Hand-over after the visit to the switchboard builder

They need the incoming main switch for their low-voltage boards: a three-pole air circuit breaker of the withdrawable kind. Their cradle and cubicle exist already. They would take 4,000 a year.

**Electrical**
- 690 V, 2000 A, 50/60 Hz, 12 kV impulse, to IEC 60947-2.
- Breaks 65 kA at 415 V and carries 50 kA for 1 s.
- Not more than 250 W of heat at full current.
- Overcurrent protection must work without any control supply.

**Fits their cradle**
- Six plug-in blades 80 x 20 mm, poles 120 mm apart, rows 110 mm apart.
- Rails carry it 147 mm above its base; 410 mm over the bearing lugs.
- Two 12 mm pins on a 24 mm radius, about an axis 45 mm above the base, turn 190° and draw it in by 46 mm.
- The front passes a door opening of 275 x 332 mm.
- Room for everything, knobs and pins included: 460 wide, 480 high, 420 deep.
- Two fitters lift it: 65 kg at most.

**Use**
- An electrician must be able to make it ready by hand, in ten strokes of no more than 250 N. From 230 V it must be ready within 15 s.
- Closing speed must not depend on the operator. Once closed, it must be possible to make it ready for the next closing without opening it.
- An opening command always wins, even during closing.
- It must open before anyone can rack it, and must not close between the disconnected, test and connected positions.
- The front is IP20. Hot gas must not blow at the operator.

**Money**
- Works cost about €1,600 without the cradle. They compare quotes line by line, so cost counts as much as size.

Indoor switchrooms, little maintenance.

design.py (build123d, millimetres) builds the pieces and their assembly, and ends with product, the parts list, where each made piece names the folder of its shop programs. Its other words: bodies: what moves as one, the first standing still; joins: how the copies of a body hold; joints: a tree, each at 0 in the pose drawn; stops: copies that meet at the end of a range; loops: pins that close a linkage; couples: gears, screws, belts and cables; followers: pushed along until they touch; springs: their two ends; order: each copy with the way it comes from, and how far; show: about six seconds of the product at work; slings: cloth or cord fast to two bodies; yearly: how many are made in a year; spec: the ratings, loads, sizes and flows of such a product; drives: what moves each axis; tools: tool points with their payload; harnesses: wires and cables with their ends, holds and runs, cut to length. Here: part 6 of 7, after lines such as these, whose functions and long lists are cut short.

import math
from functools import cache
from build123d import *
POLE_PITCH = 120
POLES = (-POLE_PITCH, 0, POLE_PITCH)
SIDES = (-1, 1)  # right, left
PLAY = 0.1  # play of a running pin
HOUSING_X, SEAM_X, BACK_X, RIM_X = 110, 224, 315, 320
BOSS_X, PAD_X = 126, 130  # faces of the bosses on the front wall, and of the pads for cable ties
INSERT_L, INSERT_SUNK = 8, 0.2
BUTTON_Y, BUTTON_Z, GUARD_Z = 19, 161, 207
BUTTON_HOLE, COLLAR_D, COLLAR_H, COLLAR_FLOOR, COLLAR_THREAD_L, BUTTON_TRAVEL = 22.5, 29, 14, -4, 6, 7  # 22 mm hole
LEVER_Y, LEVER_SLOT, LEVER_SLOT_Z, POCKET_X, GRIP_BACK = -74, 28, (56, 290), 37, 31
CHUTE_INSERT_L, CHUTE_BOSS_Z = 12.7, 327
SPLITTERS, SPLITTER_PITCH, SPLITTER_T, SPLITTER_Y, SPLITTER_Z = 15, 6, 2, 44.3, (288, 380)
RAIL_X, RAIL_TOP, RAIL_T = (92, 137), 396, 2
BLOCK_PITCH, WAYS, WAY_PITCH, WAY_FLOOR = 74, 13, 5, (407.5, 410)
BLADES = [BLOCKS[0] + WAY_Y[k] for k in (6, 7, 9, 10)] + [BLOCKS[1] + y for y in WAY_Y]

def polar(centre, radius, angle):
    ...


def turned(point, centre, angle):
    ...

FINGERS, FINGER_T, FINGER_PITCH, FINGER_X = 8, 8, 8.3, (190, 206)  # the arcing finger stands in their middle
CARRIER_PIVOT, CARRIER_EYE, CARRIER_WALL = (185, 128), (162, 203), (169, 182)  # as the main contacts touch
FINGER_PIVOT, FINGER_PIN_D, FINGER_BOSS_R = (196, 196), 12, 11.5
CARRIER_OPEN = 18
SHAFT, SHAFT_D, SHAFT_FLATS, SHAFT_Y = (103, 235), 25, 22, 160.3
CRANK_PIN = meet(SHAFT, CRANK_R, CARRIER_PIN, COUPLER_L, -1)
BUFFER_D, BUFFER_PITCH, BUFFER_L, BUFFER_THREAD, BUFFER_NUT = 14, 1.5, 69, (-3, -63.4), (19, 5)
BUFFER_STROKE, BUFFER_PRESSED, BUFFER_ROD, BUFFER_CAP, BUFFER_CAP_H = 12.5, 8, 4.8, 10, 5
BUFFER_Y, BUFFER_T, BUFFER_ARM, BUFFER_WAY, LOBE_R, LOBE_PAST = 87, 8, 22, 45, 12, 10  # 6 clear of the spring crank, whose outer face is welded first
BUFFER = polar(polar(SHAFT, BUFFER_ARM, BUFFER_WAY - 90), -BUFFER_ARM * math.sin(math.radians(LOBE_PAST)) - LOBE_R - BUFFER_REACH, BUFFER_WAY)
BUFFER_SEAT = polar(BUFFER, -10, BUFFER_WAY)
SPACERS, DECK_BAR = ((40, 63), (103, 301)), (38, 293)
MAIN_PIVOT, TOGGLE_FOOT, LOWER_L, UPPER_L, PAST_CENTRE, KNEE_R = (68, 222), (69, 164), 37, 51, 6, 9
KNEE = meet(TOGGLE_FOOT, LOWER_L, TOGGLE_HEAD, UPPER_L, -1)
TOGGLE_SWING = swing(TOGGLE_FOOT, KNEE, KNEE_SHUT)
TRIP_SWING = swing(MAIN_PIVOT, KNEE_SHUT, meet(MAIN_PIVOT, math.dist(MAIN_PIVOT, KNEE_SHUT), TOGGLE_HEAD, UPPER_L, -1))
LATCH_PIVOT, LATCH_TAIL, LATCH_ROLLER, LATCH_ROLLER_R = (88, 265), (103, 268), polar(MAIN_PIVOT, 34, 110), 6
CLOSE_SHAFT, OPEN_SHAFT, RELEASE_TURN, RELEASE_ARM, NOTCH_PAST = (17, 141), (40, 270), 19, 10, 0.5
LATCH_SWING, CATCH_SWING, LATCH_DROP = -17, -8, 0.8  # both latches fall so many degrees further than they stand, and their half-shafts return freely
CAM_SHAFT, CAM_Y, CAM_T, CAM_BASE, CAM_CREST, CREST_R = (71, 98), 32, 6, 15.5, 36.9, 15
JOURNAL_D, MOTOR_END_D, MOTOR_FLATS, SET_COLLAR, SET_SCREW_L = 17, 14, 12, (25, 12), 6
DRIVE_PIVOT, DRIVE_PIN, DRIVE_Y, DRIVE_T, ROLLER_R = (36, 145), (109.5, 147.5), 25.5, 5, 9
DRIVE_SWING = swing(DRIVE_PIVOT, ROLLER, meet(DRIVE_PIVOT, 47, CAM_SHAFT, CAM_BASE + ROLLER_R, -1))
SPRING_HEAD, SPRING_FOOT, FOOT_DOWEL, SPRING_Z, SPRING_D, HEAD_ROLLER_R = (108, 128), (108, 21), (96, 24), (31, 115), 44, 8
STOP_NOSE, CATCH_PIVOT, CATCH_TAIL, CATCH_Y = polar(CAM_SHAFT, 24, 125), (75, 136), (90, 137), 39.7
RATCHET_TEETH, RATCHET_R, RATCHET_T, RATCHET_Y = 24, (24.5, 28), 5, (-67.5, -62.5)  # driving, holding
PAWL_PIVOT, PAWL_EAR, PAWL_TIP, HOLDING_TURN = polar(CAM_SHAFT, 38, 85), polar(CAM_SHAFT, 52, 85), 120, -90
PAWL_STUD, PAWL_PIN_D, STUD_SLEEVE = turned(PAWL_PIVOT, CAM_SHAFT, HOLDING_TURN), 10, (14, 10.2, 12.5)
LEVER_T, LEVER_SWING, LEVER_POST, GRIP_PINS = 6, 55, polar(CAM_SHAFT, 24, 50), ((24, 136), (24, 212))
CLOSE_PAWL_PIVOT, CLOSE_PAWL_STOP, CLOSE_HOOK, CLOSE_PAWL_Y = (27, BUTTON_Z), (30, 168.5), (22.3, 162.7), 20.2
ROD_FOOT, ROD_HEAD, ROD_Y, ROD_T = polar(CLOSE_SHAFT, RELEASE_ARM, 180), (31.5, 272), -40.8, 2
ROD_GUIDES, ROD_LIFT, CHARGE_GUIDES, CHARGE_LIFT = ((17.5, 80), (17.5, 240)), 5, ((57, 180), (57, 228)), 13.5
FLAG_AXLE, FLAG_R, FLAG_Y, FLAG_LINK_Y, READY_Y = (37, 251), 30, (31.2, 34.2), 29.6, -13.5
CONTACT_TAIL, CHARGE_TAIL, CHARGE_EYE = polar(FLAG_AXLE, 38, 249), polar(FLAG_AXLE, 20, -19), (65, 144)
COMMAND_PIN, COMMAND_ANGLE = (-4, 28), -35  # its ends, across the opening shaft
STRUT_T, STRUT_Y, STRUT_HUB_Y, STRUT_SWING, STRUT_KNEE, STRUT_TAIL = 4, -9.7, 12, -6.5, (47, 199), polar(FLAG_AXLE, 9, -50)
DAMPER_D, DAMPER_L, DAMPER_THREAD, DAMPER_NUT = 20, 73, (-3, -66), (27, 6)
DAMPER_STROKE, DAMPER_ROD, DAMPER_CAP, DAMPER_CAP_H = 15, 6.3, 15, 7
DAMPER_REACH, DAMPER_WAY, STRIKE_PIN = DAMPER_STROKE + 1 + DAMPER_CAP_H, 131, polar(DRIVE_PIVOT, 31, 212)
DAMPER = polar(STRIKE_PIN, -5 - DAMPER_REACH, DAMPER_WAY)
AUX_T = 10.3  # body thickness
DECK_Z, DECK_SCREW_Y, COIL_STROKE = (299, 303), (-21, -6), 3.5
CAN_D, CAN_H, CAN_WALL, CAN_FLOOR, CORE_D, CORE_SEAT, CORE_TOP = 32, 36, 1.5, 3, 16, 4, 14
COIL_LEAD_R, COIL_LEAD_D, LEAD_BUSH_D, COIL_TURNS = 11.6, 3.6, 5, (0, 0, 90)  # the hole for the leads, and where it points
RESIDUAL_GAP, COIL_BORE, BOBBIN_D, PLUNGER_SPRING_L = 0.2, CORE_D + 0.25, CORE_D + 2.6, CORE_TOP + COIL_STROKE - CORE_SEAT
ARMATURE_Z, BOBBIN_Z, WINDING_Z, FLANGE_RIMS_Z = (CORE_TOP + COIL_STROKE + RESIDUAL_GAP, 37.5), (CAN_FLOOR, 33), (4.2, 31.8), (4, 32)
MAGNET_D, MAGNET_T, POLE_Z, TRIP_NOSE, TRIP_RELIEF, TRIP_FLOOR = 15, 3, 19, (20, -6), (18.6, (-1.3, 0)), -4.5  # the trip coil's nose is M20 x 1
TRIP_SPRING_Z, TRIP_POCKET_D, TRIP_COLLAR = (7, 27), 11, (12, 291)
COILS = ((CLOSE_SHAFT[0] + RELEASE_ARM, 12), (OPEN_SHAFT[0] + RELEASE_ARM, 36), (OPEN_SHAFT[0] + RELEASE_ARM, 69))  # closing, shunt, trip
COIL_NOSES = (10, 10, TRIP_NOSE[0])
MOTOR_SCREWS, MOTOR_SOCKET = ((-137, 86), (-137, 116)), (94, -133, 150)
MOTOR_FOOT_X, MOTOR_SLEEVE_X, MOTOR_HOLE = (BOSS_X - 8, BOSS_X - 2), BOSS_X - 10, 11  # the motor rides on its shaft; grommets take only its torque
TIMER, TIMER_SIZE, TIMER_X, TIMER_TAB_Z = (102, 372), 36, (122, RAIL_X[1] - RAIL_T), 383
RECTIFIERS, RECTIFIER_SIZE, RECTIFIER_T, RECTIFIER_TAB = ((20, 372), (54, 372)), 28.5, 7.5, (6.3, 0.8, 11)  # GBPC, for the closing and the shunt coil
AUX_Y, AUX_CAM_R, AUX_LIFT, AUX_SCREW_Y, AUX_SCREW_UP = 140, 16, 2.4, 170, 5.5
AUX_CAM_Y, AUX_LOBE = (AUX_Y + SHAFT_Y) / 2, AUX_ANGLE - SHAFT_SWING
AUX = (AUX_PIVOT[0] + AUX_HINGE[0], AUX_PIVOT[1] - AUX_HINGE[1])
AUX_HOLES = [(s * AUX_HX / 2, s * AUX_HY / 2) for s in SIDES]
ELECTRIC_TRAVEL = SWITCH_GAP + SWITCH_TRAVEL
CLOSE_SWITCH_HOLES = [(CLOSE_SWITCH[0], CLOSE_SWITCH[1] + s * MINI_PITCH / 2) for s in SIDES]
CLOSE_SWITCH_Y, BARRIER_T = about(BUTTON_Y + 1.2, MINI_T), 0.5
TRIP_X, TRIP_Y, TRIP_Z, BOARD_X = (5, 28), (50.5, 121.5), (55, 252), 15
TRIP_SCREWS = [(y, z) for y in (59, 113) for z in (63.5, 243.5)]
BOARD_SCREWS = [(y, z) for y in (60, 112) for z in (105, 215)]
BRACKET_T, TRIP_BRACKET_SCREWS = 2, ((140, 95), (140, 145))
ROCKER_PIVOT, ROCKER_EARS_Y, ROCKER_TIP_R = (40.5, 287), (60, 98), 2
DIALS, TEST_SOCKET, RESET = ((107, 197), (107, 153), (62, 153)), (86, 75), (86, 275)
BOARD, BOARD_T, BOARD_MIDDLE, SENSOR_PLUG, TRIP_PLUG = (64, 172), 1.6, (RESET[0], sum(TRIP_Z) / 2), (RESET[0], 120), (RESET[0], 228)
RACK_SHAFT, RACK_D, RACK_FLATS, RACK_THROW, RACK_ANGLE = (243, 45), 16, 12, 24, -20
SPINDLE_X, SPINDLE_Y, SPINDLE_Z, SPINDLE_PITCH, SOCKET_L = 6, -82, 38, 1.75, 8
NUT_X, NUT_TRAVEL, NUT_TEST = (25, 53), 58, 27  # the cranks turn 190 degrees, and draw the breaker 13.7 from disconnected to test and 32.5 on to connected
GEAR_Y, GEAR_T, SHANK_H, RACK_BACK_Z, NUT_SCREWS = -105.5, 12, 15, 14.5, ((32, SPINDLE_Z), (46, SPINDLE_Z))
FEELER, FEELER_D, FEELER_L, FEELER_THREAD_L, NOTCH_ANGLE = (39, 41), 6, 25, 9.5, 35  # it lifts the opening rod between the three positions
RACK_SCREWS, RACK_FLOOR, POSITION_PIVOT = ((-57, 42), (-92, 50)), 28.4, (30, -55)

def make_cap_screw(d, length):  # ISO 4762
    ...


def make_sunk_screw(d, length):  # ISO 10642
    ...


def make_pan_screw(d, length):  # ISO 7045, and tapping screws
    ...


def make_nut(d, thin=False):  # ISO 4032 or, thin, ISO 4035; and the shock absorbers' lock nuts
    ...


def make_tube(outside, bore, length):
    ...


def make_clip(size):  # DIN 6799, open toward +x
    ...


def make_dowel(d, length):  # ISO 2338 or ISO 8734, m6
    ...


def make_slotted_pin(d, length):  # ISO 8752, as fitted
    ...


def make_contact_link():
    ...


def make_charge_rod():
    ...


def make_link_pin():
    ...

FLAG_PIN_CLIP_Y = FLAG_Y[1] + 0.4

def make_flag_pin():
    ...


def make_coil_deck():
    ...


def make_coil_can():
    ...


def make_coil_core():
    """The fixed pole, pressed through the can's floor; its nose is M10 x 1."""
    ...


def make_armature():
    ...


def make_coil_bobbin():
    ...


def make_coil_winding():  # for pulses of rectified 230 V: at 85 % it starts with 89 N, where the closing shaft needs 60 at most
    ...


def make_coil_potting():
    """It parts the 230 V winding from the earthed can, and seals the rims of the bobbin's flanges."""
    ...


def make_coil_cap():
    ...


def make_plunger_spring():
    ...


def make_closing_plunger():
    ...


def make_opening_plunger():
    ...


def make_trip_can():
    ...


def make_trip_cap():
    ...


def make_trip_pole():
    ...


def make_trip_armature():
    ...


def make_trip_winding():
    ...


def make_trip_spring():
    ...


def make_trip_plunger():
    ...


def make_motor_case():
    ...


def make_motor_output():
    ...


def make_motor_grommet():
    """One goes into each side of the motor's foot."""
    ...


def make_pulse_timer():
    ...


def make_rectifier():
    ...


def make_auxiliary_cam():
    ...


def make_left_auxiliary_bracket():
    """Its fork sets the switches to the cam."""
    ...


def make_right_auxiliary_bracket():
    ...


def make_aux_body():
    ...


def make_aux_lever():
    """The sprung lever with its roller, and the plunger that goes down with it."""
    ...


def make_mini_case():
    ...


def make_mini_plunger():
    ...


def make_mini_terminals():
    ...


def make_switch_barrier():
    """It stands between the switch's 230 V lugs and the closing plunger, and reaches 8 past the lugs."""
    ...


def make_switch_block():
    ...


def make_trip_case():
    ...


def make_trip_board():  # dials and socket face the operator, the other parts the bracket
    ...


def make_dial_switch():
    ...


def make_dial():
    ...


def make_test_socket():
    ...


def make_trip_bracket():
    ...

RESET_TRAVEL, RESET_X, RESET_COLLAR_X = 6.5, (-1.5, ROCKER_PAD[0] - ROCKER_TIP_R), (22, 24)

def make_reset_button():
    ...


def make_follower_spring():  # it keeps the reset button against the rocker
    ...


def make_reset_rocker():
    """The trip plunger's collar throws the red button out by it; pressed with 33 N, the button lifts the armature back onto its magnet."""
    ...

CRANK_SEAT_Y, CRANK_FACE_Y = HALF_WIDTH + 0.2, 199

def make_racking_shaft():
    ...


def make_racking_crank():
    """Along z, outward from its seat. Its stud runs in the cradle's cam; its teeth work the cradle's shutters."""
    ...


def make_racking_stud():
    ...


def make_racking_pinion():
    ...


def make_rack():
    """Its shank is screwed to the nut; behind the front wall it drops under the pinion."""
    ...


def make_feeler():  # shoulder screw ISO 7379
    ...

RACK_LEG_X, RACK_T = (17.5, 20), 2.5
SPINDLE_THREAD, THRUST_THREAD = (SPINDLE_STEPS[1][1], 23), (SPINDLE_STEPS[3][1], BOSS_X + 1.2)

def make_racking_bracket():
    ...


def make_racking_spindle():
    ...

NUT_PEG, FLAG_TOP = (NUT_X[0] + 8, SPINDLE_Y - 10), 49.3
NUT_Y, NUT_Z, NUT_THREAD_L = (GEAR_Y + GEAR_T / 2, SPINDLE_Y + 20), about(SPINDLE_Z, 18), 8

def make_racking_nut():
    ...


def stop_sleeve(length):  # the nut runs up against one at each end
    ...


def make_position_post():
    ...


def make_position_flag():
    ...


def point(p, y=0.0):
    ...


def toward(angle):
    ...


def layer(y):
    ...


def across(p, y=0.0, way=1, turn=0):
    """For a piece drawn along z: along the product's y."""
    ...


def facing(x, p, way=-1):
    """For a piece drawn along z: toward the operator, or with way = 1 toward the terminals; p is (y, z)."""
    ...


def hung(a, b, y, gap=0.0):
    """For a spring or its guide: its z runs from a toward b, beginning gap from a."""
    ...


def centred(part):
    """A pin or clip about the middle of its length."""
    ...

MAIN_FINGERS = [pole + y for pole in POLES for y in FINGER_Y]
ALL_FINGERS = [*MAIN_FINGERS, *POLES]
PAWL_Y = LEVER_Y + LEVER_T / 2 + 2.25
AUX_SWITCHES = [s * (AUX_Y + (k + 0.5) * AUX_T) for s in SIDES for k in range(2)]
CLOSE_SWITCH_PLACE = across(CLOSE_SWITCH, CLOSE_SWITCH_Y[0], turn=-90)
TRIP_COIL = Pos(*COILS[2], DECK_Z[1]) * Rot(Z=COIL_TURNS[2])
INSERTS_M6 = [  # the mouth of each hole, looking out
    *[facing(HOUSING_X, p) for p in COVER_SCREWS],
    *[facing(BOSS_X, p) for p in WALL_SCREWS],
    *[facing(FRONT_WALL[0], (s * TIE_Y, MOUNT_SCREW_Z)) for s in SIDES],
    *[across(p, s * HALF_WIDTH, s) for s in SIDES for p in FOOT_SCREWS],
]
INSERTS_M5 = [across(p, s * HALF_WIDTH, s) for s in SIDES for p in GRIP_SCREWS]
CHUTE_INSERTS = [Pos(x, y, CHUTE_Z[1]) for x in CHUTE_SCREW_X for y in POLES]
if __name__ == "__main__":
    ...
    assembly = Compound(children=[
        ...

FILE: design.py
        hung(OPEN_SHAFT, polar(OPEN_SHAFT, 1, COMMAND_ANGLE), READY_Y, COMMAND_PIN[0]) * make_slotted_pin(3, COMMAND_PIN[1] - COMMAND_PIN[0]),  # Command pin-1
        layer(FLAG_LINK_Y) * make_contact_link(),  # Contact link-1
        across(CONTACT_TAIL) * make_flag_pin(),  # Flag pin-1
        across(CONTACT_TAIL, FLAG_PIN_CLIP_Y) * centred(make_clip(2.3)),  # Flag pin clip-1
        layer(ROD_Y) * make_charge_rod(),  # Charge rod-1
        across(CHARGE_EYE, ROD_Y - 0.8) * make_slotted_pin(3, 18),  # Lifting pin-1
        across(CHARGE_TAIL, ROD_Y - 0.5) * make_slotted_pin(3, 14),  # Tail pin-1
        across(CRANK_PIN, FLAG_LINK_Y + 1.2) * make_link_pin(),  # Link pin-1
        *[Pos(*p, FLAG_TOP + 2 * PLAY) * make_link_pin() for p in (POSITION_PIVOT, NUT_PEG)],  # Link pin
        *[across(p, ROD_Y + 1.2) * make_link_pin() for p in ROD_GUIDES + CHARGE_GUIDES],  # Link pin
        *[across(p, CLOSE_PAWL_Y + ROD_T / 2 + PLAY) * make_link_pin() for p in (CLOSE_PAWL_PIVOT, CLOSE_PAWL_STOP)],  # Link pin

        Pos() * make_coil_deck(),  # Coil deck-1
        *[Pos(DECK_BAR[0], y, DECK_Z[1]) * make_cap_screw(5, 12) for y in DECK_SCREW_Y],  # Deck screw
        *[Pos(*p, DECK_Z[1]) * make_coil_can() for p in COILS[:2]],  # Coil can
        *[Pos(*p, DECK_Z[1]) * make_coil_core() for p in COILS[:2]],  # Coil core
        *[Pos(*p, DECK_Z[1]) * make_armature() for p in COILS[:2]],  # Armature
        *[Pos(*p, DECK_Z[1]) * Rot(Z=turn) * make_coil_bobbin() for p, turn in zip(COILS, COIL_TURNS)],  # Coil bobbin
        *[Pos(*p, DECK_Z[1] + WINDING_Z[0]) * make_coil_winding() for p in COILS[:2]],  # Coil winding
        Pos(*COILS[2], DECK_Z[1] + WINDING_Z[0]) * make_trip_winding(),  # Trip winding-1
        *[Pos(*p, DECK_Z[1]) * Rot(Z=turn) * make_coil_cap() for p, turn in zip(COILS[:2], COIL_TURNS)],  # Coil cap
        *[Pos(*polar(p, COIL_LEAD_R, turn), DECK_Z[1] + BOBBIN_Z[1]) * make_tube(LEAD_BUSH_D, COIL_LEAD_D, 3) for p, turn in zip(COILS, COIL_TURNS)],  # Lead bush
        *[Pos(*p, DECK_Z[1] + z + COIL_STROKE) * make_tube(10, 5 + PLAY, RESIDUAL_GAP) for p, z in zip(COILS, (CORE_TOP, CORE_TOP, TRIP_FLOOR))],  # Armature shim
        *[Pos(*p, DECK_Z[1] + CORE_SEAT) * make_plunger_spring() for p in COILS[:2]],  # Plunger spring
        Pos(*COILS[0], DECK_Z[1]) * make_closing_plunger(),  # Closing plunger-1
        Pos(*COILS[1], DECK_Z[1]) * make_opening_plunger(),  # Opening plunger-1
        *[Pos(*p, DECK_Z[1]) * Rot(Z=turn) * make_coil_potting() for p, turn in zip(COILS[:2], COIL_TURNS)],  # Coil potting
        TRIP_COIL * make_trip_can(),  # Trip can-1
        TRIP_COIL * make_trip_cap(),  # Trip cap-1
        TRIP_COIL * Pos(0, 0, BOBBIN_Z[1] - MAGNET_T) * make_tube(MAGNET_D, 0, MAGNET_T),  # Trip magnet-1
        TRIP_COIL * make_trip_pole(),  # Trip pole-1
        TRIP_COIL * make_trip_armature(),  # Trip armature-1
        TRIP_COIL * Pos(0, 0, TRIP_SPRING_Z[0]) * make_trip_spring(),  # Trip spring-1
        TRIP_COIL * make_trip_plunger(),  # Trip plunger-1
        Pos() * make_motor_case(),  # Motor case-1
        across(CAM_SHAFT) * make_motor_output(),  # Motor output-1
        *[facing(x, p, way) * make_motor_grommet() for x, way in ((BOSS_X, -1), (MOTOR_SLEEVE_X, 1)) for p in MOTOR_SCREWS],  # Motor grommet
        *[facing(BOSS_X, p) * make_tube(8, 6.2, BOSS_X - MOTOR_SLEEVE_X) for p in MOTOR_SCREWS],  # Motor sleeve
        *[facing(MOTOR_SLEEVE_X, p) * make_tube(18, 6.4, 1.6) for p in MOTOR_SCREWS],  # Motor washer
        *[facing(MOTOR_SLEEVE_X - 1.6, p) * make_cap_screw(6, 20) for p in MOTOR_SCREWS],  # Motor screw
        Pos() * make_pulse_timer(),  # Pulse timer-1
        facing(TIMER_X[0], TIMER) * make_pan_screw(4, 16),  # Timer screw-1
        *[Pos(TIMER_X[1], *p) * make_rectifier() for p in RECTIFIERS],  # Rectifier
        *[facing(TIMER_X[1] - RECTIFIER_T, p) * make_pan_screw(4, 14) for p in RECTIFIERS],  # Rectifier screw
        *[facing(RAIL_X[1], p, 1) * make_nut(4) for p in RECTIFIERS],  # Rectifier nut
        *[layer(s * AUX_CAM_Y) * make_auxiliary_cam() for s in SIDES],  # Auxiliary cam
        *[Pos(*point(SHAFT, s * AUX_CAM_Y)) * centred(make_slotted_pin(3, 30)) for s in SIDES],  # Cam pin
        Pos() * make_right_auxiliary_bracket(),  # Right auxiliary bracket-1
        Pos() * make_left_auxiliary_bracket(),  # Left auxiliary bracket-1
        *[facing(BOSS_X - BRACKET_T, (s * AUX_SCREW_Y, AUX[1] + k * AUX_SCREW_UP)) * make_pan_screw(3.5, 9.5) for s in SIDES for k in SIDES],  # Auxiliary bracket screw
        *[across(AUX, y - AUX_T / 2, turn=180) * make_aux_body() for y in AUX_SWITCHES],  # Auxiliary switch
        *[across(AUX, y - AUX_T / 2, turn=180) * make_aux_lever() for y in AUX_SWITCHES],  # Auxiliary lever
        *[across((AUX[0] + x, AUX[1] + z), s * AUX_Y, -s) * make_cap_screw(3, 25) for s in SIDES for x, z in AUX_HOLES],  # Auxiliary switch screw
        CLOSE_SWITCH_PLACE * make_mini_case(),  # Close switch-1
        CLOSE_SWITCH_PLACE * make_mini_terminals(),  # Close switch terminals-1
        CLOSE_SWITCH_PLACE * make_mini_plunger(),  # Close switch plunger-1
        Pos() * make_switch_block(),  # Switch block-1
        Pos() * make_switch_barrier(),  # Switch barrier-1
        *[across(p, CLOSE_SWITCH_Y[0] - BARRIER_T, -1) * make_cap_screw(2, 30) for p in CLOSE_SWITCH_HOLES],  # Close switch screw

        Pos() * make_trip_case(),  # Trip case-1
        facing(BOARD_X + BOARD_T, BOARD_MIDDLE) * make_trip_board(),  # Trip board-1
        *[facing(BOARD_X + BOARD_T, p, 1) * make_pan_screw(2.9, 9.5) for p in BOARD_SCREWS],  # Board screw
        *[facing(BOARD_X, p) * make_dial_switch() for p in DIALS],  # Dial switch
        *[facing(BOARD_X, p) * make_dial() for p in DIALS],  # Dial
        facing(BOARD_X, TEST_SOCKET) * make_test_socket(),  # Test socket-1
        Pos() * make_trip_bracket(),  # Trip bracket-1
        *[facing(TRIP_X[1] + BRACKET_T, p, 1) * make_pan_screw(2.9, 22) for p in TRIP_SCREWS],  # Case screw
        *[facing(BOSS_X - BRACKET_T, p) * make_cap_screw(6, 10) for p in TRIP_BRACKET_SCREWS],  # Bracket screw
        facing(0, RESET, 1) * make_reset_button(),  # Reset button-1
        facing(RESET_COLLAR_X[0], RESET) * make_follower_spring(),  # Follower spring-1
        Pos() * make_reset_rocker(),  # Reset rocker-1
        across(ROCKER_PIVOT, sum(ROCKER_EARS_Y) / 2) * centred(make_dowel(3, 40)),  # Rocker pin-1

        across(RACK_SHAFT, turn=RACK_ANGLE) * make_racking_shaft(),  # Racking shaft-1
        *[across(RACK_SHAFT, s * CRANK_SEAT_Y, s, RACK_ANGLE) * make_racking_crank() for s in SIDES],  # Racking crank
        *[across(RACK_SHAFT, s * CRANK_FACE_Y, s) * make_sunk_screw(6, 16) for s in SIDES],  # Racking crank screw
        *[across(RACK_SHAFT, s * CRANK_FACE_Y, s, RACK_ANGLE) * Pos(RACK_THROW, 0) * make_racking_stud() for s in SIDES],  # Racking stud
        layer(GEAR_Y) * make_racking_pinion(),  # Racking pinion-1
        layer(GEAR_Y) * make_rack(),  # Rack-1
        *[across(p, GEAR_Y - GEAR_T / 2, -1) * make_tube(12, 6.4, 1.6) for p in NUT_SCREWS],  # Rack washer
        *[across(p, GEAR_Y - GEAR_T / 2 - 1.6, -1) * make_cap_screw(6, 20) for p in NUT_SCREWS],  # Rack screw
        across(FEELER, NUT_Y[1]) * make_feeler(),  # Feeler-1
        Pos() * make_racking_bracket(),  # Racking bracket-1
        *[facing(BOSS_X - RACK_T, p) * make_cap_screw(6, 10) for p in RACK_SCREWS],  # Bracket screw
        facing(0, (SPINDLE_Y, SPINDLE_Z), 1) * make_racking_spindle(),  # Racking spindle-1
        facing(BOSS_X + PLAY, (SPINDLE_Y, SPINDLE_Z), 1) * make_tube(12, 6.4, 1.6),  # Thrust washer-1
        facing(BOSS_X + PLAY + 1.6, (SPINDLE_Y, SPINDLE_Z), 1) * make_nut(6),  # Thrust nut-1
        facing(NUT_X[0], (SPINDLE_Y, SPINDLE_Z)) * stop_sleeve(NUT_X[0] - RACK_LEG_X[1]),  # Short stop sleeve-1
        facing(BOSS_X - RACK_T, (SPINDLE_Y, SPINDLE_Z)) * stop_sleeve(BOSS_X - RACK_T - NUT_X[1] - NUT_TRAVEL),  # Long stop sleeve-1
        Pos() * make_racking_nut(),  # Racking nut-1
        Pos(*POSITION_PIVOT, 0) * make_position_post(),  # Position post-1
        Pos() * make_position_flag(),  # Position flag-1
    ])


# The product
def copies(name, *numbers):
    return [f"{name}-{n}" for n in numbers]


def run(name, count, lot=0):
    """The copies of one lot of count: the first count, the next count, and so on."""
    return copies(name, *range(lot * count + 1, (lot + 1) * count + 1))


def ones(*names):
    return [f"{name}-1" for name in names]


def made(material, finish, *names, **more):
    return {name: {"folder": name.lower().replace(" ", "_"), "material": material, "finish": finish, **more} for name in names}


def bought(what, *names, **more):
    return {name: {"bought": what, **more} for name in names}


def thread(male, d, pitch, start, end):
    return [{"male": male, "d": d, "pitch": pitch, "from": start, "to": end}]


BLACK, GREY, CREAM, YELLOW_ZINC = "#1d2026 plastic", "#a9aaa2 plastic", "#e9e2cc plastic", "#a39558 zinc steel"
GEAR_MOTOR = "charging gear motor 230 V 120 W, 6 rpm, 40 N m, hollow shaft with freewheel and limit switch"
V3_SWITCH, SMALL_SWITCH = "snap-action microswitch V3, roller lever 25, 10 A 250 V, tabs 4.8", "subminiature microswitch 20 x 10 x 6.4, 5 A 250 V, solder"
BALL_BEARING = "deep groove ball bearing 6700-ZZ, 10 x 15 x 4"
CODING_SWITCH = "rotary coding switch 10 x 10, 10 positions, with slotted knob"
SHOCK_ABSORBER = "industrial shock absorber M14 x 1.5, stroke 12.5, 20 N m a stroke, self-compensating"
LARGE_ABSORBER = "industrial shock absorber M20 x 1.5, stroke 15, 58 N m a stroke, self-compensating"
PIECES = {
    **made("SMC", GREY, "Rear shell", "Front shell"),
    **made("PA6-GF30 V0", GREY, "Carrying grip"),
    **made("steel DC01", YELLOW_ZINC, "Right foot", "Left foot"),
    **made("PC-ABS V0", BLACK, "Front cover", "Button collar", "Shutter"),
    **made("PC-ABS V0", "#2a333d plastic", "Lever grip"),
    **made("PC-ABS V0", "#55585a plastic", "Trip case"),
    **made("PC-ABS V0", "#c4c4c0 plastic", "Button", "Close button", "Electric button"),
    **made("PC-ABS V0", "white plastic", "Contact flag", "Charge flag", "Ready flag"),
    **made("PC-ABS V0", "#a3202c plastic", "Reset button", "Position flag"),
    **made("PC", "clear", "Pane", "Window", "Guard base", "Guard cap"),
    **made("polyester film", "#cfd0dc plastic", "Rating label", "Racking label", "Number label", "Side label"),
    **made("polyester film", "white plastic", "Switch barrier"),
    **made("BMC", CREAM, "Chute body", "Chute cover"),
    **made("BMC", "#4a4a48 plastic", "Carrier"),
    **made("GPO-3 laminate", CREAM, "Chute wall", "Chute spacer", "Chute baffle"),
    **made("GPO-3 laminate", GREY, "Sensor lid"),
    **made("G10 laminate", "#9aa86a plastic", "Coupler"),
    **made("PA6-GF30 V0", "#dfe2e6 plastic", "Terminal block"),
    **made("PA6-GF30 V0", "#b9bdbb plastic", "Right ear", "Left ear"),
    **made("PBT-GF30 V0", BLACK, "Coil bobbin", "Auxiliary cam", "Switch block", "Interlock strut"),
    **made("bakelite", BLACK, "Sensor case", "Coil former"),
    **made("brass C260", "#d08a1e brass", "Contact blade", set=True),
    **made("cast polyurethane", BLACK, "Sensor potting", "Coil potting"),
    **made("acetal (POM)", "white plastic", "Interlock slide"),
    **made("copper ETP", "silver-plated", "Lower bar", "Upper bar", "Bar block"),
    **made("copper ETP", "copper", "Finger", "Arcing finger"),
    **made("copper ETP", "tin-plated", "Earth strap"),
    **made("silver contact AgNi", "silver", "Contact strip", "Contact tip"),
    **made("tungsten-copper contact", "#9a8478 copper", "Arcing contact", "Arcing tip"),
    **made("copper winding", "copper", "Measuring coil", "Supply winding", "Coil winding", "Trip winding"),
    **made("electrical steel M270-35A", "steel", "Sensor core"),
    **made("stainless steel 304", "stainless steel", "Chute filter", "Carrier bearing"),
    **made("steel DC01", "zinc steel", "Splitter", set=True),
    **made("steel DC01", "zinc steel", "Arc guide", "Terminal rail", "Opening rod", "Contact link", "Charge rod", "Trip plate", "Open lever", "Close pawl", "Right auxiliary bracket", "Left auxiliary bracket", "Trip bracket", "Racking bracket"),
    **made("steel DC01", "nickel-plated", "Arc runner"),
    **made("steel DC01", "black paint", "Lever shield"),
    **made("structural steel S355", YELLOW_ZINC, "Right frame plate", "Left frame plate", "Switching shaft", "Crank", "Middle crank", "Flag crank", "Buffer crank", "Yoke bridge", "Yoke leg", "Spring pin", "Racking shaft", "Racking pinion", "Rack"),
    **made("structural steel S355", YELLOW_ZINC, "Buffer bracket", threads=thread(False, BUFFER_D, BUFFER_PITCH, *[point(polar(BUFFER_SEAT, s * BUFFER_T / 2, BUFFER_WAY), BUFFER_Y) for s in SIDES])),
    **made("structural steel S355", "blackened steel", "Charging lever"),
    **made("structural steel S355", YELLOW_ZINC, "Coil deck", threads=[t for d, (x, y) in zip(COIL_NOSES, COILS) for t in thread(False, d, 1, [x, y, DECK_Z[1]], [x, y, DECK_Z[0]])]),
    **made("sintered steel", "blackened steel", "Shaft mount", "Mount cap", "Racking crank", "Close lever", "Interlock arm", "Reset rocker"),
    **made("case-hardening steel 16MnCr5", "blackened steel", "Main link", "Lower link", "Upper link", "Opening latch", "Closing latch", "Cam", "Stop cam", "Driving lever", "Driving ratchet", "Holding ratchet", "Pawl"),
    **made("bearing steel 100Cr6", "steel", "Knee roller", "Latch roller", "Cam roller", "Spring roller"),
    **made("bronze CuSn12", "bronze", "Shaft bush", "Pivot bush"),
    **made("stainless steel 303", "stainless steel", "Closing plunger", "Opening plunger", "Trip plunger"),
    **made("cold-heading steel C10C", "zinc steel", "Link pin", "Coil can"),
    **made("alloy steel 42CrMo4", "steel", "Charging shaft", "Opening shaft", "Closing shaft", "Main axle", "Axle", "Latch axle", "Anchor axle", "Roller axle", "Driving pin", "Toggle pin", "Knee pin", "Middle pin", "Connection pin", "Crank pin", "Coupler pin", "Finger pin", "Pawl stud"),
    **made("alloy steel 42CrMo4", "steel", "Shoulder pin", "Pawl pin", set=True),
    **made("alloy steel 42CrMo4", "blackened steel", "Racking stud"),
    **made("free-cutting steel 11SMnPb30", "zinc steel", "Spacer", "Deck bar", "Flag axle", "Flag pin", "Spring stud", "Spring head", "Spring foot", "Coil cap", "Armature", "Trip cap", "Position post", "Long cam spacer", "Short cam spacer"),
    **made("free-cutting steel 11SMnPb30", "nickel-plated", "Trip pole", "Trip armature"),
    **made("free-cutting steel 11SMnPb30", "zinc steel", "Coil core", threads=thread(True, 10, 1, [0, 0, 0], [0, 0, -4])),
    **made("free-cutting steel 11SMnPb30", "zinc steel", "Trip can", threads=thread(True, TRIP_NOSE[0], 1, [0, 0, 0], [0, 0, TRIP_NOSE[1]])),
    **made("alloy steel 42CrMo4", "blackened steel", "Racking spindle", threads=thread(True, 12, SPINDLE_PITCH, *[[0, 0, z] for z in SPINDLE_THREAD]) + thread(True, 6, 1, *[[0, 0, z] for z in THRUST_THREAD])),
    **made("brass C360", "brass", "Racking nut", threads=thread(False, 12, SPINDLE_PITCH, *[[x, SPINDLE_Y, SPINDLE_Z] for x in NUT_X])),
    **made("spring steel", "steel", "Closing spring", "Opening spring", "Finger spring", "Reset spring", "Lever spring", "Return spring", "Latch spring", "Button spring", "Plunger spring", "Trip spring", "Follower spring"),
    **made("FR4", "green", "Trip board"),
    **bought("flexible connector, six plies of flat copper braid 8 x 1.8, ends compacted", "Braid", material="woven copper webbing", finish="copper", grams=72),
    **bought("flexible connector, four plies of flat copper braid 8 x 1.8, ends compacted", "Arcing braid", material="woven copper webbing", finish="copper", grams=35),
    **bought(GEAR_MOTOR, "Motor case", material="steel", finish="zinc steel", grams=1350),
    **bought(GEAR_MOTOR, "Motor output", material="steel", finish="steel", grams=60),
    **bought(SHOCK_ABSORBER, "Buffer", material="steel", finish="blackened steel", grams=60, threads=thread(True, BUFFER_D, BUFFER_PITCH, *[[0, 0, z] for z in BUFFER_THREAD])),
    **bought(SHOCK_ABSORBER, "Buffer rod", material="steel", finish="steel", grams=6),
    **bought("lock nut M14x1.5, 19 x 5", "Buffer nut", material="steel", finish="blackened steel", grams=7, threads=thread(False, BUFFER_D, BUFFER_PITCH, [0, 0, 0], [0, 0, BUFFER_NUT[1]])),
    **bought(LARGE_ABSORBER, "Damper", material="steel", finish="blackened steel", grams=135, threads=thread(True, DAMPER_D, BUFFER_PITCH, *[[0, 0, z] for z in DAMPER_THREAD])),
    **bought(LARGE_ABSORBER, "Damper rod", material="hardened steel", finish="steel", grams=16),
    **bought("lock nut M20x1.5, 27 x 6", "Damper nut", material="steel", finish="blackened steel", grams=16, threads=thread(False, DAMPER_D, BUFFER_PITCH, [0, 0, 0], [0, 0, DAMPER_NUT[1]])),
    **bought("potted interval timer 230 V, one pulse of 0.2 s each time it is switched on, 10 A inrush, tabs 4.8", "Pulse timer", material="pbt", finish="black plastic", grams=28),
    **bought("bridge rectifier GBPC1510, 1000 V 15 A, tabs 6.3", "Rectifier", material="epoxy", finish="black plastic", grams=15),
    **bought("polyurethane shoulder grommet 16 x 2, neck 11 x 2.9, bore 8", "Motor grommet", material="rubber", finish="black rubber", grams=0.5),
    **bought("spacer sleeve for M6, 8 x 6.2 x 10", "Motor sleeve", material="steel", finish="zinc steel", grams=1.6),
    **bought(V3_SWITCH, "Auxiliary switch", material="pbt", finish="black plastic", grams=6.1),
    **bought(V3_SWITCH, "Auxiliary lever", material="pbt", finish="red plastic", grams=0.1),
    **bought(SMALL_SWITCH, "Close switch", material="pbt", finish="black plastic", grams=1.3),
    **bought(SMALL_SWITCH, "Close switch terminals", material="brass", finish="silver-plated", grams=0.28),
    **bought(SMALL_SWITCH, "Close switch plunger", material="pbt", finish="red plastic", grams=0.02),
    **bought(CODING_SWITCH, "Dial switch", material="pbt", finish="grey plastic", grams=0.8),
    **bought(CODING_SWITCH, "Dial", material="pbt", finish="#d8cfc0 plastic", grams=0.4),
    **bought("box header 2 x 17, pitch 2.54", "Test socket", material="pbt", finish="#b5b0a8 plastic", grams=4),
    **bought("knurled press-in insert for thermosets M6 x 8", "Insert M6", material="brass", finish="brass", grams=1.5, threads=thread(False, 6, 1, [0, 0, INSERT_L], [0, 0, 0])),
    **bought("knurled press-in insert for thermosets M6 x 12.7", "Chute insert", material="brass", finish="brass", grams=2.4, threads=thread(False, 6, 1, [0, 0, CHUTE_INSERT_L], [0, 0, 0])),
    **bought("knurled press-in insert for thermosets M5 x 8", "Insert M5", material="brass", finish="brass", grams=1.3, threads=thread(False, 5, 0.8, [0, 0, INSERT_L], [0, 0, 0])),
    **bought("knurled press-in insert for plastics M3 x 8", "Insert M3", material="brass", finish="brass", grams=0.8, threads=thread(False, 3, 0.5, [0, 0, 0], [0, 0, INSERT_L])),
    **bought("sealing screw DIN 404 M3x8", "Sealing screw", material="steel", finish=YELLOW_ZINC, grams=1.7, threads=thread(True, 3, 0.5, [0, 0, 0], [0, 0, -8])),
    **bought("grooved pin with neck DIN 1469 4x12", "Short post", material="steel", finish="steel", grams=1.1),
    **bought("grooved pin with neck DIN 1469 4x30", "Long post", material="steel", finish="steel", grams=2.9),
    **bought("slotted spring pin ISO 8752 2 x 28", "Guard pin", material="spring steel", finish="stainless steel", grams=0.4),
    **bought("slotted spring pin ISO 8752 3 x 32", "Command pin", material="spring steel", finish="blackened steel", grams=1.1),
    **bought("slotted spring pin ISO 8752 3 x 30", "Cam pin", material="spring steel", finish="blackened steel", grams=1.1),
    **bought("slotted spring pin ISO 8752 4 x 16", "Grip pin", material="spring steel", finish="blackened steel", grams=1),
    **bought("slotted spring pin ISO 8752 4 x 20", "Long grip pin", material="spring steel", finish="blackened steel", grams=1.2),
    **bought("slotted spring pin ISO 8752 4 x 10", "Latch stop", material="spring steel", finish="blackened steel", grams=0.6),
    **bought("slotted spring pin ISO 8752 3 x 18", "Lifting pin", material="spring steel", finish="blackened steel", grams=0.6),
    **bought("slotted spring pin ISO 8752 3 x 14", "Tail pin", material="spring steel", finish="blackened steel", grams=0.5),
    **bought("slotted spring pin ISO 8752 3 x 16", "Hub pin", material="spring steel", finish="blackened steel", grams=0.55),
    **bought("slotted spring pin ISO 8752 3 x 10", "Kick pin", material="spring steel", finish="blackened steel", grams=0.35),
    **bought("slotted spring pin ISO 8752 2 x 16", "Keeper pin", material="spring steel", finish="blackened steel", grams=0.25),
    **bought("slotted ring nut M22x1, 4 slots, 28 x 3.5", "Collar nut", material="steel", finish="zinc steel", grams=6, threads=thread(False, 22, 1, [0, 0, 0], [0, 0, 3.5])),
    **bought("set collar DIN 705 A 14, 25 x 12, M6", "Lever collar", material="steel", finish="zinc steel", grams=30, threads=thread(False, 6, 1, [SET_COLLAR[0] / 2, 0, 0], [MOTOR_END_D / 2, 0, 0])),
    **bought("shim ring DIN 988 17 x 24 x 0.8", "Ratchet shim", material="steel", finish="steel", grams=1.4),
    **bought("shim ring DIN 988 5 x 10 x 0.2, A2", "Armature shim", material="stainless steel 304", finish="stainless steel", grams=0.1),
    **bought("insulating sleeve 5 x 3.6 x 3", "Lead bush", material="PA6 V0", finish="white plastic", grams=0.03),
    **bought("conical contact washer NF E 25-511 M8, narrow", "Bar washer", "Earth washer", material="spring steel", finish="zinc steel", grams=1.6),
    **bought("screw-down cable tie mount 15 x 10 x 7", "Tie mount", material="PA6 V0", finish="white plastic", grams=0.7),
    **bought("push-in rubber grommet, bore 7, for a hole of 10 in 4 mm plate", "Grommet", material="rubber", finish="black rubber", grams=0.7),
    **bought("spacer sleeve for M8, 13 x 8.4 x 13", "Earth sleeve", material="brass", finish="nickel-plated", grams=8.5),
    **bought("spacer sleeve for M10, 14 x 10.2 x 12.5", "Stud sleeve", material="steel", finish="zinc steel", grams=7),
    **bought("spacer sleeve for M12, 15 x 12.2 x 5", "Short stop sleeve", material="steel", finish="zinc steel", grams=2.3),
    **bought("spacer sleeve for M12, 15 x 12.2 x 12.5", "Long stop sleeve", material="steel", finish="zinc steel", grams=6),
    **bought("shoulder screw ISO 7379 6 x 25, M5", "Feeler", material="steel", finish="blackened steel", grams=9.4, threads=thread(True, 5, 0.8, [0, 0, -2.4], [0, 0, -FEELER_THREAD_L])),
    **bought("conical contact washer NF E 25-511 M6, narrow", "Frame earth washer", material="spring steel", finish="zinc steel", grams=0.8),
    **bought("conical contact washer NF E 25-511 M4, narrow", "Bond washer", material="spring steel", finish="zinc steel", grams=0.3),
    **bought("large washer ISO 7093 M6, 18 x 1.6", "Stud washer", "Motor washer", material="steel", finish="zinc steel", grams=2.8),
    **bought("wrapped composite bush 6 x 8 x 10", "Roller bush", material="mild steel strip with sintered bronze and PTFE lining", finish="tin-plated steel", grams=1.65),
    **bought(BALL_BEARING, "Outer ring", "Inner ring", material="bearing steel", finish="steel", grams=1),
    **bought("hardened dowel pin 10 m6 x 55, steel, ISO 8734", "Head pin", "Strike pin", material="hardened steel, 60 HRC", finish="ground steel", grams=34),
    **bought("hardened dowel pin 6 m6 x 20, steel, ISO 8734", "Latch pin", material="hardened steel, 60 HRC", finish="ground steel", grams=4.4),
    **bought("ISO4762 M8x40", "Earth bolt", finish="zinc steel"),
    **bought("ISO4762 M8x160", "Tie bolt"),
    **bought("ISO4026 M6x6", "Collar screw"),
    **bought("ISO7089 M8", "Tie washer"),
    **bought("ISO7089 M6", "Cover washer", "Thrust washer", "Rack washer"),
    **bought("ISO4032 M4", "Rectifier nut"),
    **bought("ISO4032 M6", "Thrust nut"),
    **bought("ISO4032 M8", "Tie nut", "Earth nut"),
    **bought("ISO4035 M8", "Earth back nut"),
    **bought("ISO4762 M6x40", "Long cap screw"),
    **bought("ISO4762 M6x30", "Cap screw"),
    **bought("ISO4762 M6x20", "Motor screw", "Rack screw"),
    **bought("ISO4762 M6x16", "Mount screw"),
    **bought("ISO4762 M6x12", "Cover screw", "Frame screw"),
    **bought("ISO4762 M6x10", "Bracket screw", "Frame earth screw"),
    **bought("ISO4762 M5x12", "Deck screw"),
    **bought("ISO4762 M3x25", "Auxiliary switch screw"),

    **bought("ISO4762 M2x30", "Close switch screw"),
    **bought("ISO7380 M8x20", "Bar screw"),
    **bought("ISO7380 M6x10", "Stud screw"),
    **bought("ISO7380 M5x12", "Bearing screw", "Runner screw"),
    **bought("ISO10642 M6x10", "Foot screw", finish=YELLOW_ZINC),
    **bought("ISO10642 M6x16", "Racking crank screw", finish="blackened steel"),
    **bought("ISO7045 M6x70", "Chute rear screw"),
    **bought("ISO7045 M6x25", "Chute front screw"),
    **bought("ISO7045 M5x10", "Grip screw", finish="blackened steel"),
    **bought("ISO7045 M4x16", "Timer screw"),
    **bought("ISO7045 M4x14", "Rectifier screw"),
    **bought("ISO7045 M4x8", "Bond screw"),
    **bought("ISO7045 M4x6", "Shield screw"),
    **bought("ISO7045 M3x8", "Plate screw"),
    **bought("TAPPING 4.8x19", "Chute cover screw"),
    **bought("TAPPING 4.2x13", "Rail screw"),
    **bought("TAPPING 3.5x13", "Ear screw", "Lid screw"),
    **bought("TAPPING 3.5x9.5", "Auxiliary bracket screw", "Guide screw"),
    **bought("TAPPING 2.9x22", "Case screw"),
    **bought("TAPPING 2.9x9.5", "Tie mount screw", "Board screw"),
    **bought("TAPPING 2.9x6.5", "Post screw"),
    **bought("TAPPING 2.2x13", "Block screw"),
    **bought("TAPPING 2.2x6.5", "Shutter screw"),
    **bought("ISO2338 10x100", "Carrier pivot"),
    **bought("ISO2338 6x90", "Foot dowel"),
    **bought("ISO2338 4x12", "Link dowel"),
    **bought("ISO2338 3x40", "Rocker pin"),
    **bought("ISO2338 3x24", "Rod pin"),
    **bought("MAGNET 15x3", "Trip magnet"),
    **bought("DIN6799 9", "Finger clip"),
    **bought("DIN6799 7", "Shaft clip", "Stud clip", "Roller clip"),
    **bought("DIN6799 6", "Crank clip", "Knee clip", "Coupler clip"),
    **bought("DIN6799 4", "Button clip", "Flag clip"),
    **bought("DIN6799 2.3", "Flag pin clip"),
}

NUMBERED_POLES = list(enumerate(POLES, 1))
NUMBERED_FINGERS = [(k, round(y / POLE_PITCH) + 2, y) for k, y in enumerate(ALL_FINGERS, 1)]  # number, pole, place
CONTACTS = [  # finger, its tip, and what that closes on
    *[(f"Finger-{k}", f"Contact tip-{k}", f"Contact strip-{math.ceil(2 * k / FINGERS)}") for k, _ in enumerate(MAIN_FINGERS, 1)],
    *[(f"Arcing finger-{n}", f"Arcing tip-{n}", f"Arcing contact-{n}") for n, _ in NUMBERED_POLES],
]
BRAIDS = run("Braid", len(MAIN_FINGERS)) + run("Arcing braid", len(POLES))
BUTTON_NAMES, BUTTON_CAPS = ("close button", "open button", "electric button"), ("Close button-1", "Button-1", "Electric button-1")
BUTTON_TRAVELS = (BUTTON_TRAVEL, BUTTON_TRAVEL, ELECTRIC_TRAVEL)
COIL_NAMES, PLUNGERS = ("closing coil", "shunt coil", "trip coil"), ("Closing plunger-1", "Opening plunger-1", "Trip plunger-1")
WINDINGS, ARMATURES = ("Coil winding-1", "Coil winding-2", "Trip winding-1"), ("Armature-1", "Armature-2", "Trip armature-1")
COIL_CANS, COIL_CAPS = ("Coil can-1", "Coil can-2", "Trip can-1"), ("Coil cap-1", "Coil cap-2", "Trip cap-1")
BODIES = {
    "frame": ["Rear shell-1"],
    "switching shaft": [*ones("Switching shaft", "Connection pin", "Middle pin", "Keeper pin", "Buffer crank", "Flag crank", "Link pin"), *run("Crank", 6), *run("Crank clip", 6), *[copy for name in ("Middle crank", "Spring pin", "Crank pin", "Auxiliary cam", "Cam pin") for copy in run(name, 2)]],
    **{f"coupler {n}": [f"Coupler-{n}"] for n, _ in NUMBERED_POLES},
    **{f"carrier {n}": [f"Carrier-{n}", f"Finger pin-{n}", f"Coupler pin-{n}", *run("Finger clip", 2, n - 1), *run("Coupler clip", 2, n - 1)] for n, _ in NUMBERED_POLES},
    **{f"finger {k}": moving for k, (*moving, _) in enumerate(CONTACTS, 1)},
    "buffer": ["Buffer rod-1"],
    "main link": [*run("Main link", 3), *run("Link dowel", 3), "Main axle-1"],
    "lower links": [*run("Lower link", 2), "Toggle pin-1"],
    "upper links": [*run("Upper link", 2), *ones("Knee pin", "Knee clip", "Knee roller")],
    "opening latch": [*run("Opening latch", 2), *run("Latch pin", 2), "Latch axle-1", *ones("Latch roller", "Roller bush")],
    "opening shaft": [*ones("Opening shaft", "Trip plate", "Command pin"), *run("Plate screw", 3), *run("Shaft clip", 2), *run("Inner ring", 2)],
    "closing shaft": [*ones("Closing shaft", "Close lever", "Interlock arm"), *copies("Shaft clip", 3, 4, 5, 6), *run("Hub pin", 2), *copies("Link pin", 8, 9)],
    "close pawl": ["Close pawl-1"],
    "open lever": ones("Open lever", "Rod pin"),
    "opening rod": ["Opening rod-1"],
    "closing latch": ["Closing latch-1"],
    "charging shaft": [*ones("Charging shaft", "Stop cam", "Driving ratchet", "Holding ratchet", "Long cam spacer", "Short cam spacer", "Ratchet shim", "Lever collar", "Collar screw", "Motor output"), *run("Cam", 2)],
    "driving lever": [*run("Driving lever", 2), *ones("Axle", "Driving pin", "Head pin", "Strike pin"), *run("Roller axle", 2), *run("Cam roller", 2), *run("Roller clip", 2), *ones("Spring roller", "Lifting pin", "Kick pin")],
    "spring head": ["Spring head-1"],
    "damper": ["Damper rod-1"],
    "lever": [*ones("Charging lever", "Lever grip", "Grip pin", "Long grip pin"), "Pawl pin-1", *copies("Short post", 2, 3)],
    "driving pawl": ["Pawl-1"],
    "holding pawl": ["Pawl-2"],
    "contact flag": ones("Contact flag", "Flag pin", "Flag pin clip"),
    "contact link": ["Contact link-1"],
    "charge flag": ["Charge flag-1", "Tail pin-1"],
    "charge rod": ["Charge rod-1"],
    "ready flag": ["Ready flag-1"],
    "interlock strut": ["Interlock strut-1"],
    **{name: [BUTTON_CAPS[n - 1], f"Button clip-{n}"] for n, name in enumerate(BUTTON_NAMES, 1)},
    **{name: moving for name, *moving in zip(COIL_NAMES, PLUNGERS, ARMATURES, run("Armature shim", 3))},
    **{f"auxiliary {n}": [f"Auxiliary lever-{n}"] for n in range(1, 5)},
    **{f"dial {n}": [f"Dial-{n}"] for n in range(1, 4)},
    "close switch": ["Close switch plunger-1"],
    "reset button": ["Reset button-1"],
    "reset rocker": ["Reset rocker-1"],
    "guard": ["Guard cap-1"],
    "shutter": [*ones("Shutter", "Interlock slide"), *run("Shutter screw", 2)],
    "racking spindle": ones("Racking spindle", "Thrust washer", "Thrust nut"),
    "racking nut": [*ones("Racking nut", "Rack", "Feeler"), *run("Rack washer", 2), *run("Rack screw", 2), "Link pin-3"],
    "racking shaft": [*ones("Racking shaft", "Racking pinion"), *run("Racking crank", 2), *run("Racking stud", 2), *run("Racking crank screw", 2)],
    "position flag": ["Position flag-1"],
}


def joined(how, base, *others):
    return [[other, base, how] for other in others]


def paired(how, firsts, seconds):
    return [[a, b, how] for a, b in zip(firsts, seconds)]


INSERTS = [(f"{name}-{n}", at) for name, places in (("Insert M6", INSERTS_M6), ("Insert M5", INSERTS_M5), ("Chute insert", CHUTE_INSERTS)) for n, at in enumerate(places, 1)]
SHELL_INSERTS = {shell: [(copy, at) for copy, at in INSERTS if (at.position.X > SEAM_X) == rear] for shell, rear in (("Front shell-1", False), ("Rear shell-1", True))}
# The mechanism's screws, the coil cores and the thrust nut go in with thread locker, which is not listed
JOINS = [
    *[[copy, shell, "press"] for shell, inserts in SHELL_INSERTS.items() for copy, _ in inserts],
    *joined("press", "Front cover-1", *run("Insert M3", 3)),
    *joined("glue", "Front cover-1", *run("Window", 4), *ones("Guard base", "Rating label", "Racking label", "Number label")),
    ["Side label-1", "Front shell-1", "glue"],
    ["Guard pin-1", "Guard base-1", "press"],
    *[[plate, f"Chute wall-{2 * n - k}", "stake"] for n, _ in NUMBERED_POLES for plate in run("Splitter", SPLITTERS, n - 1) for k in (0, 1)],
    *[[f"Contact blade-{n}", f"Terminal block-{1 + (y > -BLOCK_PITCH)}", "stake"] for n, y in enumerate(BLADES, 1)],
    *paired("braze", run("Bar block", 6), run("Lower bar", 3) + run("Upper bar", 3)),
    *[[strip, f"Upper bar-{n}", "braze"] for n, _ in NUMBERED_POLES for strip in run("Contact strip", 2, n - 1)],
    *paired("braze", run("Arcing contact", 3), run("Arc runner", 3)),
    *[[tip, body, "braze"] for body, tip, _ in CONTACTS],
    *[[BRAIDS[k - 1], end, "weld"] for k, n, _ in NUMBERED_FINGERS for end in (f"Lower bar-{n}", CONTACTS[k - 1][0])],
    *[[f"Carrier pivot-{n}", plate, "press"] for n, _ in NUMBERED_POLES for plate in run("Carrier bearing", 2, n - 1)],
    *[[f"Sensor potting-{n}", f"{name}-{n}", "glue"] for n, _ in NUMBERED_POLES for name in ("Sensor case", "Measuring coil", "Supply winding")],  # the resin is cast round them
    *paired("linked", run("Measuring coil", 3), run("Coil former", 3)),
    *paired("linked", run("Supply winding", 3), run("Sensor core", 3)),
    *joined("weld", "Switching shaft-1", *run("Crank", 6), *run("Middle crank", 2), *ones("Flag crank", "Buffer crank")),
    ["Keeper pin-1", "Middle crank-2", "press"],
    *paired("weld", run("Spring pin", 2), copies("Crank", 5, 6)),
    *joined("press", "Switching shaft-1", *run("Auxiliary cam", 2), *run("Cam pin", 2)),
    *paired("press", run("Cam pin", 2), run("Auxiliary cam", 2)),
    *paired("press", run("Link pin", 7), ones("Flag crank", "Position post", "Racking nut", *4 * ["Right frame plate"])),
    ["Flag pin-1", "Contact flag-1", "press"],
    *[[pin, plate, "press"] for plate in run("Main link", 3) for pin in ("Main axle-1", *run("Link dowel", 3))],
    *joined("press", "Toggle pin-1", *run("Lower link", 2)),
    *[[pin, plate, "press"] for plate in run("Opening latch", 2) for pin in ("Latch axle-1", *run("Latch pin", 2))],
    ["Roller bush-1", "Latch roller-1", "press"],
    *paired("glue", run("Outer ring", 2), ones("Right frame plate", "Left frame plate")),
    *paired("press", 2 * run("Hub pin", 2), ones("Close lever", "Interlock arm", "Closing shaft", "Closing shaft")),
    *joined("glue", "Close lever-1", *copies("Link pin", 8, 9)),
    ["Kick pin-1", "Driving lever-2", "press"],
    ["Command pin-1", "Opening shaft-1", "press"],
    *paired("press", ones("Rod pin", "Lifting pin", "Tail pin"), ones("Open lever", "Driving lever", "Charge flag")),
    *[[pin, plate, "press"] for plate in run("Driving lever", 2) for pin in ones("Axle", "Driving pin", "Head pin", "Strike pin")],
    *paired("press", run("Roller axle", 2), run("Driving lever", 2)),
    *joined("press", "Spring foot-1", "Axle-2", "Foot dowel-1"),
    *joined("weld", "Yoke bridge-1", *run("Yoke leg", 2)),
    *joined("press", "Left frame plate-1", *ones("Short post", "Long post", "Latch stop"), "Shaft bush-2", "Pivot bush-2"),
    ["Grommet-1", "Left frame plate-1", "snap"],
    *joined("press", "Right frame plate-1", *ones("Pawl stud", "Spring stud", "Shaft bush", "Pivot bush"), "Long post-2", *copies("Short post", 4, 5)),
    *paired("stake", ones("Shoulder pin", "Pawl pin"), ones("Left frame plate", "Charging lever")),
    *joined("press", "Charging lever-1", *copies("Short post", 2, 3), *ones("Grip pin", "Long grip pin")),
    *joined("press", "Lever grip-1", *ones("Grip pin", "Long grip pin")),
    *paired("linked", WINDINGS, run("Coil bobbin", 3)),
    *paired("press", COIL_CAPS, COIL_CANS),
    *paired("press", run("Coil core", 2), COIL_CANS),
    *[join for others in (COIL_CANS, WINDINGS) for join in paired("glue", run("Coil potting", 2), others)],  # the resin is cast between them
    *joined("glue", "Trip magnet-1", *ones("Trip cap", "Trip pole")),
    ["Armature shim-3", ARMATURES[2], "glue"],
    ["Rocker pin-1", "Trip bracket-1", "press"],
    *paired("press", PLUNGERS, ARMATURES),
    *paired("glue", run("Lead bush", 3), COIL_CAPS),
    *joined("solder", "Trip board-1", *run("Dial switch", 3), "Test socket-1"),
    ["Racking pinion-1", "Racking shaft-1", "weld"],
    *paired("press", run("Racking stud", 2), run("Racking crank", 2)),
]

FRONT, REAR, RIGHT, LEFT, DOWN, UP = [-1, 0, 0], [1, 0, 0], [0, -1, 0], [0, 1, 0], [0, 0, -1], [0, 0, 1]


def joint(kind, body, on, at, axis, span=None, **more):
    return {"name": body, "type": kind, "on": on, "moves": body, "at": list(at), "axis": axis, **({"range": sorted(span)} if span else {}), **more}


def hinge(body, on, pivot, span=None, y=0.0, **more):
    return joint("hinge", body, on, point(pivot, y), RIGHT, span, **more)


def slide(body, on, at, axis, travel, **more):
    return joint("slide", body, on, at, axis, (0, travel), **more)


def pinned(first, second, pivot, y=0.0):
    return {"between": [first, second], "at": point(pivot, y), "axis": RIGHT}


def stop(name, at, *between):
    return {"joint": name, "at": at, "between": list(between)}


def follower(name, way, *between):
    return {"joint": name, "between": list(between), "toward": way}


def spring(copy, first, second, at, length):
    """A spring that is placed at at, with its length along z."""
    return {"copy": copy, "from": [first, list(at.position)], "to": [second, list((at * Pos(0, 0, length)).position)]}


FINGER_SWING, RELEASE_SWING, PAWL_SWING, GUARD_SWING, AUX_SWING = 10, -25, -12, -156, 7
RACKING_TURN = 360 * NUT_TRAVEL / SPINDLE_PITCH
CLOSED = {"main link": 0, "lower links": TOGGLE_SWING}
JOINTS = [
    hinge("charging shaft", "frame", CAM_SHAFT, after={"closing coil": COIL_STROKE, **CLOSED}),  # the holding pawl lets it turn forward only
    hinge("lever", "frame", CAM_SHAFT, (0, LEVER_SWING), LEVER_Y),
    hinge("driving pawl", "lever", PAWL_PIVOT, (PAWL_SWING, 1), PAWL_Y),
    hinge("holding pawl", "frame", PAWL_STUD, (PAWL_SWING, 1), RATCHET_Y[1]),
    hinge("driving lever", "frame", DRIVE_PIVOT, (-1, DRIVE_SWING)),
    joint("slide", "spring head", "frame", point(SPRING_HEAD), UP, (-1, 34)),
    slide("damper", "frame", point(DAMPER), toward(DAMPER_WAY + 180), DAMPER_STROKE),
    hinge("closing latch", "frame", CATCH_PIVOT, (CATCH_SWING, LATCH_DROP), CATCH_Y),
    hinge("closing shaft", "frame", CLOSE_SHAFT, (RELEASE_SWING, 0)),
    hinge("close pawl", "closing shaft", CLOSE_PAWL_PIVOT, (0, 27), CLOSE_PAWL_Y),
    hinge("main link", "frame", MAIN_PIVOT, (TRIP_SWING, 0), after={"open button": BUTTON_TRAVEL, "lower links": TOGGLE_SWING}),
    hinge("lower links", "main link", TOGGLE_FOOT, (0, TOGGLE_SWING), after={"main link": 0}),
    hinge("upper links", "lower links", KNEE),
    hinge("switching shaft", "frame", SHAFT),
    slide("buffer", "frame", point(BUFFER, BUFFER_Y), toward(BUFFER_WAY), BUFFER_PRESSED),
    hinge("opening latch", "frame", LATCH_PIVOT, (LATCH_SWING, LATCH_DROP)),
    hinge("opening shaft", "frame", OPEN_SHAFT, (RELEASE_SWING, 0)),
    hinge("open lever", "frame", CLOSE_SHAFT, (RELEASE_SWING, 0), -BUTTON_Y),  # it idles on the closing shaft
    slide("opening rod", "frame", point(ROD_GUIDES[0], ROD_Y), UP, ROD_LIFT),
    *[hinge(f"coupler {n}", "switching shaft", CRANK_PIN, y=y) for n, y in NUMBERED_POLES],
    *[hinge(f"carrier {n}", "frame", CARRIER_PIVOT, y=y) for n, y in NUMBERED_POLES],
    *[hinge(f"finger {k}", f"carrier {n}", turned(FINGER_PIVOT, CARRIER_PIVOT, CARRIER_OPEN), (0, FINGER_SWING), y) for k, n, y in NUMBERED_FINGERS],
    hinge("contact flag", "frame", FLAG_AXLE, y=FLAG_Y[1]),
    hinge("contact link", "switching shaft", CRANK_PIN, y=FLAG_LINK_Y),
    hinge("charge flag", "frame", FLAG_AXLE, (-2, 40), -FLAG_Y[1]),
    joint("slide", "charge rod", "frame", point(CHARGE_GUIDES[0], ROD_Y), UP, (-0.5, CHARGE_LIFT)),
    hinge("ready flag", "frame", MAIN_PIVOT, (0, 22), READY_Y),  # it idles on the main axle
    hinge("interlock strut", "frame", FLAG_AXLE, (STRUT_SWING - 1, 0.5), STRUT_Y),
